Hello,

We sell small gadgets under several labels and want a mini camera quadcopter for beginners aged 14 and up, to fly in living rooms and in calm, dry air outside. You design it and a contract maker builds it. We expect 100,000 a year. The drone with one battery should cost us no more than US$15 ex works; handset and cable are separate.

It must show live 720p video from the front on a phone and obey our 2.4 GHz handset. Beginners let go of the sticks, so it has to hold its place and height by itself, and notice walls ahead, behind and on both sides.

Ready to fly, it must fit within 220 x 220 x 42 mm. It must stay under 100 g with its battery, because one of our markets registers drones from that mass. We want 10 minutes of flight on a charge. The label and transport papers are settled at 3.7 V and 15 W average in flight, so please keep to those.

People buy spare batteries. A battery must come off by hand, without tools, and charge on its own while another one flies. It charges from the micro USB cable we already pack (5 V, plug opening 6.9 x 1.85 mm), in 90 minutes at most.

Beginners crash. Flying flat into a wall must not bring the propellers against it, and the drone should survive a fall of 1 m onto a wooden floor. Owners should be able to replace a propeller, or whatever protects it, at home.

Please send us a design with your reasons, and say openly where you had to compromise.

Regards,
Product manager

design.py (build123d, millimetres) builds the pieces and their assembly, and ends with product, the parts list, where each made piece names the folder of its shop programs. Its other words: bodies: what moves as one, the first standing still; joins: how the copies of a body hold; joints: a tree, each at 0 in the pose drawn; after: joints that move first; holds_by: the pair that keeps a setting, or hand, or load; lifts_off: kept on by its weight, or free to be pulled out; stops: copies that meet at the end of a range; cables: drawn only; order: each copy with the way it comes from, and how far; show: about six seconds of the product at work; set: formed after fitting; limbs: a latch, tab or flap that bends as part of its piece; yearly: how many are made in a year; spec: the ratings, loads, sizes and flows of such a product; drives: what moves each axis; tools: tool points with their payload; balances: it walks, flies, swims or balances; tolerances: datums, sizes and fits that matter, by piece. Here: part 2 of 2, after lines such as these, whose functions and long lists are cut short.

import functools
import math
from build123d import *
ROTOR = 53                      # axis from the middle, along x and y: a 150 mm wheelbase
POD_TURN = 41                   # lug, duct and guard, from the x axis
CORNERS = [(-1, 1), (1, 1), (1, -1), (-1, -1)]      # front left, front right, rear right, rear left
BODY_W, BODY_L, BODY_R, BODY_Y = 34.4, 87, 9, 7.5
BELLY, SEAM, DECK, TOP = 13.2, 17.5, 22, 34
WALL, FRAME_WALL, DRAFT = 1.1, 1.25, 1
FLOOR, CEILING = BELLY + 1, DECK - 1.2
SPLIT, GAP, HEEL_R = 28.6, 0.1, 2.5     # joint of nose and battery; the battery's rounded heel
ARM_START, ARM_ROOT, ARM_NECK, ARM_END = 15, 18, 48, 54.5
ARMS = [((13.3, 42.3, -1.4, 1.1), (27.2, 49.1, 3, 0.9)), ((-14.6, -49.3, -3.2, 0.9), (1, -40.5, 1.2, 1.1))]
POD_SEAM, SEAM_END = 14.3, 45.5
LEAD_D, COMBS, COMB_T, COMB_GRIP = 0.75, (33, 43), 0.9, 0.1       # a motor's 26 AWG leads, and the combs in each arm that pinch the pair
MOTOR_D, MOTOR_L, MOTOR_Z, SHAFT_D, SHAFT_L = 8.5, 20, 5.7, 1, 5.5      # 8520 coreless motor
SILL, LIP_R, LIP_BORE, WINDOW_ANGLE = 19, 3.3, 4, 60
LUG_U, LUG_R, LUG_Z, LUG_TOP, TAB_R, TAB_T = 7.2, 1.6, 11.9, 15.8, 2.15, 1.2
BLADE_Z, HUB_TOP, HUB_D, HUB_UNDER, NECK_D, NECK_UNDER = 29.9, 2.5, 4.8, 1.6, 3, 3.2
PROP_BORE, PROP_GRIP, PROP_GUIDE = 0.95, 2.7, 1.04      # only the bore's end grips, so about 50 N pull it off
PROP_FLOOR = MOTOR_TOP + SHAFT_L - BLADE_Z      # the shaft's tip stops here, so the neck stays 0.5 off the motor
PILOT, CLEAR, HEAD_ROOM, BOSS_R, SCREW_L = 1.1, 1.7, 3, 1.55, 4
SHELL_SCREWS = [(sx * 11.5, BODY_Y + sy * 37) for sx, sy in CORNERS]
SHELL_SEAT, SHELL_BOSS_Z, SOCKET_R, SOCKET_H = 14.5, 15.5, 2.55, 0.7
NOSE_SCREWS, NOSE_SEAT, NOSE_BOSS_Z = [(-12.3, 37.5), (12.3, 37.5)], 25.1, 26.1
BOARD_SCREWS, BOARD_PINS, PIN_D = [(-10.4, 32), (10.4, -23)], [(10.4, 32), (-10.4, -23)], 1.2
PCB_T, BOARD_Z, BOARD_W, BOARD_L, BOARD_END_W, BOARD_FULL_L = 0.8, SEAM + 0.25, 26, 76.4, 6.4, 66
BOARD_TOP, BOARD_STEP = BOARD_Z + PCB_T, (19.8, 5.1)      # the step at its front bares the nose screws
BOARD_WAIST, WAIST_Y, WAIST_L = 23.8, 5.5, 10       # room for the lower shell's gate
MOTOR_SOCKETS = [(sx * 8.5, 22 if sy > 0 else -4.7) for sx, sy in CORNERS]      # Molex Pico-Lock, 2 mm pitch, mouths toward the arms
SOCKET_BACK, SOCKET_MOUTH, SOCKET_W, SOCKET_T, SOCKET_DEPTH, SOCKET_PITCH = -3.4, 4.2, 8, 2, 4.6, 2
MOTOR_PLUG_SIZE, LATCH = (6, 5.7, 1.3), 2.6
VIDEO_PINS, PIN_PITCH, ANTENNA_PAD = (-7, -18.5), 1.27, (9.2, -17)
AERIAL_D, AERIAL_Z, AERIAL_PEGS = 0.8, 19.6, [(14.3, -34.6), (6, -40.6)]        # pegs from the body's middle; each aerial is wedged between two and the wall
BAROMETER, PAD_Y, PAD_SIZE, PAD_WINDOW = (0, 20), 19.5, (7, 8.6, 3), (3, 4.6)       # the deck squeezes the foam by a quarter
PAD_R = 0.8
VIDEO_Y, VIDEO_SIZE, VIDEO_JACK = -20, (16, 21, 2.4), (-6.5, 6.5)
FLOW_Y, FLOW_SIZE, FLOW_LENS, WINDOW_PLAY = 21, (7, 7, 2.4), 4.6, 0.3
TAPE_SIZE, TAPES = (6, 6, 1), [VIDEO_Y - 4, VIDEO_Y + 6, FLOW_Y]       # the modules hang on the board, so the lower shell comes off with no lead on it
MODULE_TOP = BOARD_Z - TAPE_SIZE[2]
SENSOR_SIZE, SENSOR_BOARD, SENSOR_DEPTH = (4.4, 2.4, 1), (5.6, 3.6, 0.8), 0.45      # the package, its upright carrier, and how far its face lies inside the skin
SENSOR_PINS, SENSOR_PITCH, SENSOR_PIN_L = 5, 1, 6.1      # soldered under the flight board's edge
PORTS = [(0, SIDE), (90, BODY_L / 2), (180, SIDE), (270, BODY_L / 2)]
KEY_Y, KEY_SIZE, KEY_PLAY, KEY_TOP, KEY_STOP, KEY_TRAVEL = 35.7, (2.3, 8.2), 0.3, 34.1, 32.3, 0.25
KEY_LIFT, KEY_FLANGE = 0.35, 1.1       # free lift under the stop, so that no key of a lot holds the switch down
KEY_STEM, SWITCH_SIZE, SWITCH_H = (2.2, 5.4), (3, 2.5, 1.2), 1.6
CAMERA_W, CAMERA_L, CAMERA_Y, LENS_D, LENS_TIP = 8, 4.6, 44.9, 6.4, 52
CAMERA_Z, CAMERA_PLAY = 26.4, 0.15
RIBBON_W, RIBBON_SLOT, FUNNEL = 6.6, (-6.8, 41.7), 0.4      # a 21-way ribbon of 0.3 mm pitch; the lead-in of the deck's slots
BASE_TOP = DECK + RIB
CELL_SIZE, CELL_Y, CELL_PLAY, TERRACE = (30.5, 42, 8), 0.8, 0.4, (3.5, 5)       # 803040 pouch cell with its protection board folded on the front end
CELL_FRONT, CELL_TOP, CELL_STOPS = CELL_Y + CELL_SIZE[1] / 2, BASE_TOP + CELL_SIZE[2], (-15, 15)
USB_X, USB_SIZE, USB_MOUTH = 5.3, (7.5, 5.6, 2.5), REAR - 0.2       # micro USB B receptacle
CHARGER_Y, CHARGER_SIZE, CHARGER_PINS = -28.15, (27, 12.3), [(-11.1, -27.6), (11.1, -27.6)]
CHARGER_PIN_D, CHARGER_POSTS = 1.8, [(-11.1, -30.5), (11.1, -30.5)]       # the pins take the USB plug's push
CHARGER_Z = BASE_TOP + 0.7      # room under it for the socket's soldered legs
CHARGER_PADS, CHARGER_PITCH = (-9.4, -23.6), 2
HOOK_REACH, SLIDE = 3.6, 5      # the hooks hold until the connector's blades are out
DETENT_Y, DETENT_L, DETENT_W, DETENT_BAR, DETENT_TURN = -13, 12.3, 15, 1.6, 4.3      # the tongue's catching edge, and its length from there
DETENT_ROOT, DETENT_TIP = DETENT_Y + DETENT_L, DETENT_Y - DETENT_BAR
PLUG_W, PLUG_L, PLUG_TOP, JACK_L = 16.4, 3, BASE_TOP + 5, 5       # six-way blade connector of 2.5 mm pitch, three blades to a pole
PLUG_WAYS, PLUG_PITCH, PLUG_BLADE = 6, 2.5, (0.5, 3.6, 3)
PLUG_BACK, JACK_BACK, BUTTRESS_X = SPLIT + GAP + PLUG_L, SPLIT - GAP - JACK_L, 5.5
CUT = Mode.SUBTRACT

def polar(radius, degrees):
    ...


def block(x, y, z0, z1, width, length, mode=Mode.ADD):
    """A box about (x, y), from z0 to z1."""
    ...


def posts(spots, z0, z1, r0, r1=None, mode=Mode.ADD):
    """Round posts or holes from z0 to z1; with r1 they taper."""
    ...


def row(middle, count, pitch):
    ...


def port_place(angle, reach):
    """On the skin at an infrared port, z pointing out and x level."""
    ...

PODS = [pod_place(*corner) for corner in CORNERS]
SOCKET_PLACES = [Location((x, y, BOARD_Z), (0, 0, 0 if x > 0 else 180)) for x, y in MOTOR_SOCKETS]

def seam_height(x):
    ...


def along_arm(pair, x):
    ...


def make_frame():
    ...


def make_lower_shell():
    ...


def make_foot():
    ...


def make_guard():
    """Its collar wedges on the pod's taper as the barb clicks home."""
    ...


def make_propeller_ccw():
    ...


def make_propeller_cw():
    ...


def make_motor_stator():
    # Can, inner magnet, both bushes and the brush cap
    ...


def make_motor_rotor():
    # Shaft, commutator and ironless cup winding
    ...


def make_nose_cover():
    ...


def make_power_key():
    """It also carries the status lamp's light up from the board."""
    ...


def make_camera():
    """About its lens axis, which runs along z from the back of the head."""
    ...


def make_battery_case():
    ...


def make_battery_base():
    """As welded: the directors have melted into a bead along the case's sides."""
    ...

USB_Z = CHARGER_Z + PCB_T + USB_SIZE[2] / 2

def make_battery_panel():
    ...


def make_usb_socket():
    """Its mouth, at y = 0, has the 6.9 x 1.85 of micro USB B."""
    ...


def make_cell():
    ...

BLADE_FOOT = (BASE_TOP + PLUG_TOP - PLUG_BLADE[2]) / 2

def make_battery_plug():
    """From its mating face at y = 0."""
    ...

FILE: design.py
def make_battery_socket():
    """From its mating face at y = 0, with a flange behind the case's wall and solder tails on top."""
    thick, length, height = PLUG_BLADE
    with BuildPart() as p:
        block(0, -JACK_L / 2, BASE_TOP, PLUG_TOP, PLUG_W, JACK_L)
        block(0, -(JACK_L + WALL + 0.2) / 2, BASE_TOP, PLUG_TOP, PLUG_W + 1.2, JACK_L - WALL - 0.2)
        block(0, -WALL - 0.7, PLUG_TOP, PLUG_TOP + 1, PLUG_W, 1)
        for x in row(0, PLUG_WAYS, PLUG_PITCH):
            block(x, -length / 2, BLADE_FOOT - 0.4, BLADE_FOOT + height + 0.4, thick, length + 0.6, CUT)
            block(x, 0.8 - JACK_L, PLUG_TOP, PLUG_TOP + 1.4, 1, 0.3)
        chamfer(p.edges().group_by(Axis.Y)[-1].filter_by(Axis.Z).filter_by(lambda edge: edge.length < height + 1), 0.5)
    return p.part


# ================= Boards and modules =================

@functools.cache
def make_flight_board():
    with BuildPart() as p:
        with BuildSketch() as s:
            with Locations((0, BODY_Y)):
                Rectangle(BOARD_STEP[0], BOARD_FULL_L)
                Rectangle(BOARD_END_W, BOARD_L)
            with Locations((0, BODY_Y - BOARD_STEP[1] / 2)):
                Rectangle(BOARD_W, BOARD_FULL_L - BOARD_STEP[1])
            fillet(s.vertices(), 1)
            with Locations(*[(side * (BOARD_WAIST / 2 + 2), WAIST_Y) for side in (-1, 1)]):
                RectangleRounded(4, WAIST_L, 0.8, mode=CUT)
            with Locations(*BOARD_SCREWS):
                Circle(CLEAR / 2, mode=CUT)
            with Locations(*BOARD_PINS):
                Circle(PIN_D / 2 + 0.1, mode=CUT)
        extrude(amount=PCB_T)
    return p.part


@functools.cache
def make_charge_board():
    with BuildPart() as p:
        with BuildSketch() as s:
            with Locations((0, CHARGER_Y)):
                Rectangle(*CHARGER_SIZE)
            fillet(s.vertices().group_by(Axis.Y)[0], 4)
            fillet(s.vertices().group_by(Axis.Y)[-1], 1)
            with Locations(*CHARGER_PINS):
                Circle(CHARGER_PIN_D / 2 + 0.1, mode=CUT)
        extrude(amount=PCB_T)
    return p.part


@functools.cache
def make_barometer_pad():
    with BuildPart() as p:
        with BuildSketch():
            RectangleRounded(*PAD_SIZE[:2], PAD_R + 0.7)
            RectangleRounded(*PAD_WINDOW, PAD_R, mode=CUT)
        extrude(amount=PAD_SIZE[2])
    return p.part


@functools.cache
def make_mounting_tape():
    with BuildPart() as p:
        with BuildSketch():
            RectangleRounded(*TAPE_SIZE[:2], PAD_R)
        extrude(amount=TAPE_SIZE[2])
    return p.part


def make_switch_body():
    with BuildPart() as p:
        block(0, 0, 0, SWITCH_SIZE[2], *SWITCH_SIZE[:2])
        posts([(0, 0)], SWITCH_SIZE[2] - 0.4 - KEY_TRAVEL, SWITCH_SIZE[2], 0.78, mode=CUT)
    return p.part


def make_switch_button():
    with BuildPart() as p:
        posts([(0, 0)], SWITCH_SIZE[2] - 0.4, SWITCH_H, 0.75)
    return p.part


def make_distance_sensor():
    """It looks along z, with its face on z = 0."""
    front = -SENSOR_SIZE[2]
    back = front - SENSOR_BOARD[2]
    with BuildPart() as p:
        block(0, 0, front, 0, *SENSOR_SIZE[:2])
        posts([(-1.3, 0), (1.3, 0)], -0.15, 0, 0.35, mode=CUT)      # where it sends and receives
        block(0, 0, back, front, *SENSOR_BOARD[:2])
        for x in row(0, SENSOR_PINS, SENSOR_PITCH):
            block(x, 0, back - SENSOR_PIN_L, back, 0.4, 0.5)
    return p.part


def make_flow_camera():
    face = -FLOW_SIZE[2]
    with BuildPart() as p:
        block(0, 0, face, 0, *FLOW_SIZE[:2])
        posts([(0, 0)], face - 0.8, face, FLOW_LENS / 2)
        posts([(0, 0)], face - 0.8, face - 0.4, 1.3, 0.7, CUT)
    return p.part


def make_video_module():
    width, length, height = VIDEO_SIZE
    with BuildPart() as p:
        block(0, 0, -PCB_T, 0, width, length)
        block(0, -1, -height, -PCB_T, width - 3, length - 8)        # shield can, facing the vents
        for side in (-1, 1):
            block(side * 4, length / 2 - 1.6, -PCB_T - 1, -PCB_T, RIBBON_W + 0.8, 2.6)       # ribbon sockets
        posts([VIDEO_JACK], -PCB_T - 1.2, -PCB_T, 0.9)      # U.FL socket for the aerial
        block(VIDEO_PINS[0], VIDEO_PINS[1] - VIDEO_Y, 0, TAPE_SIZE[2], 1.5, 5 * PIN_PITCH)      # pin header, soldered into the flight board
    return p.part


def make_motor_socket():
    """It hangs from z = 0, with its mouth toward +x."""
    length, width, height = MOTOR_PLUG_SIZE
    with BuildPart() as p:
        block((SOCKET_BACK + SOCKET_MOUTH) / 2, 0, -SOCKET_T, 0, SOCKET_MOUTH - SOCKET_BACK, SOCKET_W)
        block(SOCKET_MOUTH, 0, 0.25 - SOCKET_T, 0.35 + height - SOCKET_T, 2 * SOCKET_DEPTH, width + 0.1, CUT)
        block(LATCH - 1, 0, 0.25 - SOCKET_T, 0.35 + height - SOCKET_T, 2.1, SOCKET_W, CUT)      # windows for the latches
        block(SOCKET_MOUTH - SOCKET_DEPTH / 2, 1.9, 0.25 - SOCKET_T, 0.55 - SOCKET_T, SOCKET_DEPTH, 0.5)      # key
    return p.part


def make_motor_plug():
    """Drawn home in its socket."""
    length, width, height = MOTOR_PLUG_SIZE
    middle, under = SOCKET_MOUTH - SOCKET_DEPTH + length / 2, 0.3 - SOCKET_T
    with BuildPart() as p:
        with BuildSketch(Plane.XY.offset(under)):
            with Locations((middle, 0)):
                Rectangle(length, width)
            Polygon((LATCH - 1.6, -width / 2), (LATCH, -width / 2 - 0.45), (LATCH, width / 2 + 0.45), (LATCH - 1.6, width / 2), align=None)
        extrude(amount=height)
        block(middle, 1.9, under, under + 0.3, length, 0.6, CUT)      # keyway
    return p.part


def make_screw():
    with BuildPart() as p:
        posts([(0, 0)], 0, 1.1, 1.35)
        fillet(p.edges().sort_by(Axis.Z)[-1], 0.45)
        posts([(0, 0)], 1.1 - SCREW_L, 0, 0.7)
        posts([(0, 0)], -SCREW_L, 1.1 - SCREW_L, 0.15, 0.7)
        for size in ((1.5, 0.35), (0.35, 1.5)):
            block(0, 0, 0.5, 1.1, *size, CUT)
    return p.part


if __name__ == "__main__":
    guard, foot, stator, rotor, screw, sensor = make_guard(), make_foot(), make_motor_stator(), make_motor_rotor(), make_screw(), make_distance_sensor()
    upward = Rot(180, 0, 0)
    assembly = Compound(children=[
        Location() * make_frame(),  # Frame-1
        Location() * make_lower_shell(),  # Lower shell-1
        Location() * make_nose_cover(),  # Nose cover-1
        Location((0, KEY_Y, 0)) * make_power_key(),  # Power key-1
        *[place * guard for place in PODS],  # Guard
        *[place * foot for place in PODS],  # Foot
        *[place * Pos(0, 0, MOTOR_Z) * stator for place in PODS],  # Motor stator
        *[place * Pos(0, 0, MOTOR_Z) * rotor for place in PODS],  # Motor rotor
        *[Location((sx * ROTOR, sy * ROTOR, BLADE_Z), (0, 0, 45)) * make_propeller_cw() for sx, sy in CORNERS[::2]],  # Propeller CW
        *[Location((sx * ROTOR, sy * ROTOR, BLADE_Z), (0, 0, 135)) * make_propeller_ccw() for sx, sy in CORNERS[1::2]],  # Propeller CCW
        Location((0, CAMERA_Y, CAMERA_Z), (-90, 0, 0)) * make_camera(),  # Camera-1
        Location((0, 0, BOARD_Z)) * make_flight_board(),  # Flight board-1
        Location((0, KEY_Y, BOARD_TOP)) * make_switch_body(),  # Power switch-1
        Location((0, KEY_Y, BOARD_TOP)) * make_switch_button(),  # Switch button-1
        Location((BAROMETER[0], PAD_Y, BOARD_TOP)) * make_barometer_pad(),  # Barometer pad-1
        *[port_place(*port) * Pos(0, 0, -SENSOR_DEPTH) * sensor for port in PORTS],  # Distance sensor
        *[Location((0, y, MODULE_TOP)) * make_mounting_tape() for y in TAPES],  # Mounting tape
        Location((0, FLOW_Y, MODULE_TOP)) * make_flow_camera(),  # Flow camera-1
        Location((0, VIDEO_Y, MODULE_TOP)) * make_video_module(),  # Video module-1
        *[place * make_motor_socket() for place in SOCKET_PLACES],  # Motor socket
        *[place * make_motor_plug() for place in SOCKET_PLACES],  # Motor plug
        Location((0, SPLIT + GAP, 0)) * make_battery_plug(),  # Battery plug-1
        Location() * make_battery_case(),  # Battery case-1
        Location() * make_battery_base(),  # Battery base-1
        Location() * make_battery_panel(),  # Battery panel-1
        Location((0, CELL_Y, BASE_TOP)) * make_cell(),  # Cell-1
        Location((0, 0, CHARGER_Z)) * make_charge_board(),  # Charge board-1
        Location((USB_X, USB_MOUTH, USB_Z)) * make_usb_socket(),  # USB socket-1
        Location((0, SPLIT - GAP, 0)) * make_battery_socket(),  # Battery socket-1
        *[Pos(x, y, NOSE_SEAT) * upward * screw for x, y in NOSE_SCREWS],  # Screw
        *[Pos(x, y, BOARD_Z) * upward * screw for x, y in BOARD_SCREWS],  # Screw
        *[Pos(x, y, SHELL_SEAT) * upward * screw for x, y in SHELL_SCREWS],  # Screw
        *[place * Pos(LUG_U, 0, LUG_Z - TAB_T) * upward * screw for place in PODS],  # Screw
    ])


# ================= Wiring =================
# All inside pods, arms and body

UP, DOWN, AHEAD, ASTERN = [0, 0, 1], [0, 0, -1], [0, 1, 0], [0, -1, 0]


def cable(d, colour, *points, body="frame"):
    return {"d": d, "finish": colour + " plastic", "through": [[body, [round(v, 2) for v in at], [round(v, 3) for v in way]] for at, way in points]}


def motor_lead(corner, plus):
    """From the end cap up the pod's duct, through the arm's two combs, to its plug."""
    sx, sy = CORNERS[corner]
    lane = -sx if plus else sx      # 1: the front one of the pair
    out = polar(1, POD_TURN)
    aside = 0.9 - 0.4 * lane * sy
    in_pod = lambda u, z, more=0: (sx * (ROTOR + u * out[0] + (aside + more) * out[1]), sy * (ROTOR + u * out[1] - (aside + more) * out[0]), z)
    inward = (-sx * out[0], -sy * out[1], 0)
    middle = [(a + b) / 2 for a, b in zip(*ARMS[sy < 0])]
    slope = (middle[1] - middle[0]) / (ARM_NECK - ARM_ROOT)
    in_arm = lambda x, rise: (sx * x, along_arm(middle, x) + lane * (LEAD_D - COMB_GRIP / 2) / 2 * math.hypot(1, slope), seam_height(x) + rise)
    along = (-sx, -slope, (SEAM - POD_SEAM) / (SEAM_END - ARM_ROOT))
    x, y = MOTOR_SOCKETS[corner]
    plug = (x + sx * (SOCKET_MOUTH - SOCKET_DEPTH + MOTOR_PLUG_SIZE[0]), y + lane * SOCKET_PITCH / 2, BOARD_Z - SOCKET_T / 2)
    colour = (("blue", "red"), ("black", "white"))[corner % 2][plus]
    return cable(LEAD_D, colour, (in_pod(-1.2, MOTOR_Z), (*inward[:2], -1.2)), (in_pod(-3, MOTOR_Z - 0.9), inward), (in_pod(-5.2, MOTOR_Z + 1.4), UP), (in_pod(-5, LUG_Z - 0.6), UP),
                 (in_pod(-6.3, POD_SEAM - 0.4, 1.35), (-sx, -2 * sy, 1.8)), *[(in_arm(x, 1.2), along) for x in COMBS[::-1]], (in_arm(23, 0.2), (*along[:2], 0)), (plug, (-sx, 0, 0)))


def aerial(side, *start):
    """It ends in a quarter wave of wire, wedged in the frame round a corner: the control radio's at the tail (side 1), the video's at the nose."""
    (x0, y0), (x1, y1) = AERIAL_PEGS
    at = lambda x, y: (side * x, BODY_Y + side * y, AERIAL_Z)
    return cable(AERIAL_D, "grey", *start, (at(x0 + 1.2, y0), (0, -side, 0)), (at(x1 + 2.2, y1 - 1.2), (-side, 0, 0)), (at(x1 - 2, y1 - 1.2), (-side, 0, 0)))


def cell_lead(side, colour):
    """From the protection board to three tails of the battery socket. The two cross, which leaves them long enough to solder away from the pouch."""
    y, z, tail = CELL_FRONT - TERRACE[0] / 2 - 0.5, PLUG_TOP + 1.7 + 0.8 * side, side * 1.5 * PLUG_PITCH
    return cable(1.3, colour, ((-side * 11, y, BASE_TOP + TERRACE[1] + 0.3), (side, 0, 0.5)), ((-side * 4.5, y, z), (side, 0, 0)), ((-side * 1, y + 0.1, z), (side, 0.1, 0)), ((tail, JACK_BACK + 0.65, PLUG_TOP + 0.8), (side * 0.4, 1, -0.2)), body="battery")


def charge_lead(x, pad, colour):
    """From the protection board over the cell's shoulder to the charge board."""
    over, shoulder = CELL_TOP + 0.4, CELL_FRONT - TERRACE[0]
    return cable(0.65, colour, ((x, shoulder + 2.2, BASE_TOP + TERRACE[1]), UP), ((x, shoulder - 0.6, over), ASTERN), ((x, CELL_Y, over), ASTERN), ((pad, CHARGER_PADS[1] + 3, over), ASTERN),
                 ((pad, CHARGER_PADS[1], over - 3), DOWN), ((pad, CHARGER_PADS[1], CHARGER_Z + PCB_T), DOWN), body="battery")


RIBBON_Z, RIBBON_X, MODULE_FRONT = MODULE_TOP - PCB_T - 0.6, 8.2, VIDEO_Y + VIDEO_SIZE[1] / 2 - 0.3
COAX_X, COAX_Z = -RIBBON_X - RIBBON_W / 2 - 1, FLOOR + 0.7
WIRES = [
    *[motor_lead(corner, plus) for corner in range(4) for plus in (0, 1)],
    cell_lead(-1, "red"),
    cell_lead(1, "black"),
    *[charge_lead(*lead) for lead in zip(row(-12.6, 3, 0.7), row(CHARGER_PADS[0], 3, CHARGER_PITCH), ("black", "white", "red"))],
    cable(0.3, "orange", ((-2, CAMERA_Y, CAMERA_Z + 2), ASTERN), ((*RIBBON_SLOT, DECK + 2), DOWN), ((*RIBBON_SLOT, BOARD_Z - 0.5), DOWN), ((RIBBON_SLOT[0], RIBBON_SLOT[1] - 2, RIBBON_Z), ASTERN),
          ((-RIBBON_X, 17, RIBBON_Z), ASTERN), ((-RIBBON_X, 1, RIBBON_Z), ASTERN), ((-4, MODULE_FRONT, RIBBON_Z), ASTERN)),
    cable(0.3, "orange", ((FLOW_SIZE[0] / 2, FLOW_Y, RIBBON_Z), (1, 0, 0)), ((RIBBON_X, FLOW_Y - 4, RIBBON_Z), ASTERN), ((RIBBON_X, 1, RIBBON_Z), ASTERN), ((4, MODULE_FRONT, RIBBON_Z), ASTERN)),
    aerial(1, ((*ANTENNA_PAD, BOARD_Z), DOWN), ((11.7, -17.8, COAX_Z + 0.2), (1, -0.4, 0)), ((14.9, -22, SEAM), (0.2, -1, 0.8))),
    aerial(-1, ((VIDEO_JACK[0] - 0.9, VIDEO_Y + VIDEO_JACK[1], RIBBON_Z), (-1, 0, 0)), ((COAX_X, -9, COAX_Z), AHEAD), ((COAX_X, 28, COAX_Z), AHEAD), ((-14.9, 36, SEAM), (-0.2, 1, 0.6))),
]

ROTORS = ["front left", "front right", "rear right", "rear left"]
PROPELLERS = ["Propeller CW-1", "Propeller CCW-1", "Propeller CW-2", "Propeller CCW-2"]
SENSES = [-1, 1, -1, 1]
MOTOR = "8520 coreless brushed DC motor 8.5 x 20 mm, 3.7 V 2 A 5 W, 39000 rpm unloaded"
CONNECTOR = "6-way 2.5 mm pitch blade battery connector, 7 A a blade and 21 A a pole, "
MOTOR_CONNECTOR = "Molex Pico-Lock 2-way 2 mm pitch keyed connector 6.5 A, "
SWITCH = "SMD tactile switch B3U-1000P 12 V 50 mA"
BLACK, GREY = "#2b2b2d plastic", "#7f8082 plastic"


def copies(name, first, last):
    return [f"{name}-{k}" for k in range(first, last + 1)]


product = {
    "name": "I-Hawk mini camera quadcopter drone",
    "yearly": 100000,
    "pieces": {
        "Frame": {"folder": "frame", "material": "ABS", "finish": BLACK},
        "Lower shell": {"folder": "lower_shell", "material": "ABS", "finish": BLACK},
        "Nose cover": {"folder": "nose_cover", "material": "ABS", "finish": BLACK},
        "Power key": {"folder": "power_key", "material": "PC", "finish": "#a4a6a8 plastic"},
        "Guard": {"folder": "guard", "material": "PP", "finish": "#333335 plastic"},
        "Foot": {"folder": "foot", "material": "TPE", "finish": "#3c3c3e rubber"},
        "Propeller CW": {"folder": "propeller_cw", "material": "PA6", "finish": "#404042 plastic"},
        "Propeller CCW": {"folder": "propeller_ccw", "material": "PA6", "finish": "#404042 plastic"},
        "Battery case": {"folder": "battery_case", "material": "ABS", "finish": GREY},
        "Battery base": {"folder": "battery_base", "material": "ABS", "finish": GREY, "set": True},        # its energy directors melt down in the weld
        "Battery panel": {"folder": "battery_panel", "material": "ABS", "finish": "#97999b plastic"},       # a translucent grade
        "Flight board": {"folder": "flight_board", "material": "FR4", "finish": "green plastic"},
        "Charge board": {"folder": "charge_board", "material": "FR4", "finish": "green plastic"},
        "Barometer pad": {"folder": "barometer_pad", "material": "foam", "finish": "black foam"},
        "Mounting tape": {"folder": "mounting_tape", "material": "foam", "finish": "grey foam"},
        "Motor stator": {"bought": MOTOR, "material": "steel", "finish": "chrome", "grams": 4.6},
        "Motor rotor": {"bought": MOTOR, "material": "steel", "finish": "steel", "grams": 0.8},
        "Cell": {"bought": "LiPo pouch cell 803040 3.7 V 0.8 Ah 25C with protection circuit and 100k NTC thermistor, 8 x 30.5 x 42 mm", "finish": "aluminium", "grams": 20},
        "Camera": {"bought": "720p CMOS camera module 8 x 8 mm with 21-way ribbon, 2.8 V 0.15 W", "material": "plastic", "finish": "black plastic", "grams": 0.9},
        "Flow camera": {"bought": "optical flow camera module 7 x 7 mm with ribbon, 2.8 V 0.05 W", "material": "plastic", "finish": "black plastic", "grams": 0.4},
        "Video module": {"bought": "Wi-Fi video transmitter module 3.7 V 0.9 W with pin header and U.FL coaxial antenna", "finish": "steel", "grams": 2.6},
        "Distance sensor": {"bought": "VL53L0X time-of-flight distance sensor 940 nm 3 V 19 mA, on an upright carrier 5.6 x 3.6 mm with five pins", "material": "plastic", "finish": "#15151c plastic", "grams": 0.1},
        "Power switch": {"bought": SWITCH, "finish": "steel", "grams": 0.02},
        "Switch button": {"bought": SWITCH, "finish": "black plastic", "grams": 0.01},
        "Battery plug": {"bought": CONNECTOR + "board header", "material": "plastic", "finish": "black plastic", "grams": 0.9},
        "Battery socket": {"bought": CONNECTOR + "receptacle", "material": "plastic", "finish": "black plastic", "grams": 0.7},
        "Motor socket": {"bought": MOTOR_CONNECTOR + "board header 205338-0002", "material": "plastic", "finish": "black plastic", "grams": 0.17},
        "Motor plug": {"bought": MOTOR_CONNECTOR + "crimp housing", "material": "plastic", "finish": "#e8e4d8 plastic", "grams": 0.08},
        "USB socket": {"bought": "micro USB B receptacle 5 V 1.8 A", "material": "steel", "finish": "blackened steel", "grams": 0.25},
        "Screw": {"bought": "TAPPING 1.4x4", "finish": "blackened steel"},
    },
    "bodies": {
        "frame": ["Frame-1"],
        **{f"{name} rotor": [f"Motor rotor-{k + 1}", PROPELLERS[k]] for k, name in enumerate(ROTORS)},
        "key": ["Power key-1", "Switch button-1"],      # the key only rests on the button, which stays behind when the key lifts
        "battery": ["Battery base-1", "Battery case-1", "Battery panel-1", "Cell-1", "Charge board-1", "USB socket-1", "Battery socket-1"],
    },
    "joins": [
        *[[f"Motor stator-{k}", "Frame-1", "press"] for k in range(1, 5)],
        *[[PROPELLERS[k], f"Motor rotor-{k + 1}", "press"] for k in range(4)],
        *[[f"Guard-{k}", "Lower shell-1", "snap"] for k in range(1, 5)],
        *[[f"Foot-{k}", "Lower shell-1", "snap"] for k in range(1, 5)],
        *[[f"Motor plug-{k}", f"Motor socket-{k}", "snap"] for k in range(1, 5)],
        *[[part, "Flight board-1", "solder"] for part in ["Power switch-1", "Battery plug-1", "Video module-1", *copies("Motor socket", 1, 4), *copies("Distance sensor", 1, 4)]],
        ["Camera-1", "Nose cover-1", "glue"],
        ["USB socket-1", "Charge board-1", "solder"],
        *[[f"Mounting tape-{k}", part, "glue"] for k, module in enumerate(("Video module-1", "Video module-1", "Flow camera-1"), 1) for part in (module, "Flight board-1")],
        ["Barometer pad-1", "Flight board-1", "glue"],
        ["Cell-1", "Battery base-1", "glue"],
        # An ultrasonic weld along both sides, with the horn on the base; it shuts the panel and the socket in
        ["Battery base-1", "Battery case-1", "weld"],
    ],
    "joints": [
        *[{"name": name, "type": "hinge", "on": "frame", "moves": f"{name} rotor", "at": [sx * ROTOR, sy * ROTOR, BLADE_Z], "axis": [0, 0, sense]} for name, (sx, sy), sense in zip(ROTORS, CORNERS, SENSES)],
        {"name": "power key", "type": "slide", "on": "frame", "moves": "key", "at": [0, KEY_Y, KEY_STOP], "axis": DOWN, "range": [-KEY_LIFT, KEY_TRAVEL], "holds_by": ["Switch button-1", "Power switch-1"]},
        # The frame's detent keeps the battery forward and its hooks keep it down; it lifts off only over the last 1.4 mm of the slide
        {"name": "battery", "type": "slide", "on": "frame", "moves": "battery", "at": [0, 0, DECK], "axis": ASTERN, "range": [0, SLIDE], "lifts_off": True,
         "after": {"detent": DETENT_TURN}, "holds_by": ["Battery base-1", "Frame-1"]},
    ],

    "limbs": [{"name": "detent", "of": "Frame-1", "box": [[-DETENT_W / 2 - 0.5, DETENT_TIP - 0.5, CEILING - 0.3], [DETENT_W / 2 + 0.5, DETENT_ROOT, DECK + 1]],
               "at": [0, DETENT_ROOT, (CEILING + DECK) / 2], "axis": [1, 0, 0], "range": [0, DETENT_TURN]}],
    "stops": [
        {"joint": "power key", "at": -KEY_LIFT, "between": ["Power key-1", "Nose cover-1"]},
        {"joint": "power key", "at": KEY_TRAVEL, "between": ["Switch button-1", "Power switch-1"]},
        *[{"joint": "battery", "at": end, "between": ["Battery base-1", "Frame-1"]} for end in (0, SLIDE)],
    ],
    # Direct drive, 0.9 mN m an ampere through 0.61 ohm. Hover: 22 gf a rotor at 16,500 rpm, 1.2 mN m and 1.4 A.
    # Full throttle, after the drop in cell, Q5 and leads: 35 gf at 21,000 rpm and 2.2 A on 3.7 V; 42 gf at 23,000 rpm and 2.6 A on a full cell. The peak, 4.4 A, is that of spinning up
    "drives": [{"joint": name, "by": [f"Motor stator-{k + 1}", f"Motor rotor-{k + 1}"], "rated": 0.0016, "peak": 0.004, "speed": 141000, "brake": False} for k, name in enumerate(ROTORS)],
    "tools": [{"on": "Camera-1", "at": [0, LENS_TIP, CAMERA_Z], "payload_kg": 0}],
    "balances": True,
    # VBAT: the cell, 3.0 to 4.2 V and 20 A; 4.3 A in hover, 11 A at full throttle and 18 A with all four motors at their peak,
    #   through 20 AWG leads, the battery socket and the battery plug (21 A), which is J1 of the flight board
    # +3V0: regulator U5, 300 mA with about 90 drawn, latched on by the power key; it feeds controller, inertial sensor, barometer, radio and the distance sensors
    # Motors: MOSFETs Q1 to Q4 (5 milliohms, 20 A and more each; flyback diodes D1 to D4), from sockets J2 to J5 (6.5 A) by a plug and a pair of 26 AWG leads through each arm.
    #   The controller reads each motor's current on a 10 milliohm shunt, and stops all four when one has drawn over 3.5 A for 0.2 s; a blocked propeller draws 5 to 6 A
    #   Q5, a P-channel MOSFET (5 milliohms at 2.5 V on its gate, 20 A and more), feeds the rail of all four, with diode D5 from ground to that rail.
    #   The controller opens it through a small transistor, on a stop command or when a shunt shows current that no gate asks for
    # Video module: VBAT, 0.25 A, with an enable line and a serial pair, by its header in J6; both cameras plug into it by ribbon, and its aerial by a coaxial lead from the nose
    # Distance sensors: soldered to the board's edge, on one I2C bus with a shutdown line each; the controller reads them in turn, 33 ms each, so only one draws its 19 mA
    # VBUS: micro USB, 5 V 0.9 A, through the 1 A switching charger on the charge board (0.3 W of loss) and three leads (plus, thermistor, minus) to the cell; a charge takes about 50 minutes
    # Stop: the handset's stop command, or a long press of the power key, which carries only the regulator's enable current; pull-downs then hold all four gates off, and a pull-up keeps Q5 open. There are no brakes, encoders or fans
    "cables": WIRES,
    # The airframe is built lying on its back, so that the key stays in the nose and every part up to the guards comes from one side
    "order": [
        {"put": ["Nose cover-1"]},
        {"put": ["Power key-1"], "from": DOWN, "travel": 15},
        {"put": ["Camera-1"], "path": [[0, -2.5, 0], [0, 0, -12]]},
        {"put": ["Frame-1"], "from": DOWN, "travel": 15},
        {"put": copies("Screw", 1, 2), "from": DOWN, "travel": 15},
        *[{"put": [f"Motor stator-{k}", f"Motor rotor-{k}"], "from": DOWN, "travel": 22} for k in range(1, 5)],
        {"group": "board", "steps": [
            {"put": ["Flight board-1"]},
            {"put": ["Power switch-1", "Switch button-1"], "from": UP, "travel": 5},
            {"put": copies("Motor socket", 1, 4), "from": DOWN, "travel": 5},
            {"put": ["Battery plug-1"], "from": UP, "travel": 5},
            {"put": copies("Distance sensor", 1, 4), "from": DOWN, "travel": 6},
            {"put": ["Barometer pad-1"], "from": UP, "travel": 5},
            {"put": copies("Mounting tape", 1, 3), "from": DOWN, "travel": 5},
            {"put": ["Flow camera-1", "Video module-1"], "from": DOWN, "travel": 8}]},
        {"put": ["@board"], "from": DOWN, "travel": 20},
        {"put": copies("Screw", 3, 4), "from": DOWN, "travel": 15},
        *[{"put": [f"Motor plug-{k}"], "path": [[sx * (SOCKET_DEPTH + 0.1), 0, 0], [0, 0, -12]]} for k, (sx, _) in enumerate(CORNERS, 1)],
        {"group": "belly", "steps": [
            {"put": ["Lower shell-1"]},
            {"put": copies("Foot", 1, 4), "from": DOWN, "travel": 4}]},
        {"put": ["@belly"], "from": DOWN, "travel": 20},
        {"put": copies("Screw", 5, 12), "from": DOWN, "travel": 16},
        {"put": copies("Guard", 1, 4), "from": DOWN, "travel": 18},
        {"put": PROPELLERS, "from": UP, "travel": 10},
        {"group": "battery", "steps": [
            {"put": ["Battery base-1"]},
            {"group": "charger", "steps": [{"put": ["Charge board-1"]}, {"put": ["USB socket-1"], "from": UP, "travel": 5}]},
            {"put": ["@charger"], "from": UP, "travel": 8},
            {"put": ["Battery panel-1"], "from": ASTERN, "travel": 5},
            {"put": ["Cell-1", "Battery socket-1"], "from": UP, "travel": 10},
            {"put": ["Battery case-1"], "from": UP, "travel": 14}]},
        {"put": ["@battery"], "path": [[0, -SLIDE, 0], [0, 0, 16]]},
    ],
    "show": [
        {"move": {"power key": KEY_TRAVEL}, "seconds": 0.4},
        {"move": {"power key": 0}, "light": True, "seconds": 0.4},
        {"move": {name: 720 for name in ROTORS}, "seconds": 1.5},
        {"move": {name: 5040 for name in ROTORS}, "seconds": 4, "steady": True},
    ],
    # The two press fits that carry the drive; a sleeve's band holds over its ribs too
    "tolerances": {
        "Frame": {"features": [{"at": [sx * ROTOR, sy * ROTOR, SILL], "size": [-0.03, 0.06]} for sx, sy in CORNERS]},
        **{name: {"features": [{"at": [0, 0, PROP_FLOOR - PROP_GRIP / 2], "size": [-0.03, 0.03]}]} for name in ("Propeller CW", "Propeller CCW")},
    },
    "spec": {"grams": 90, "volts": 3.7, "watts": 15, "run_hours": 0.17},
}
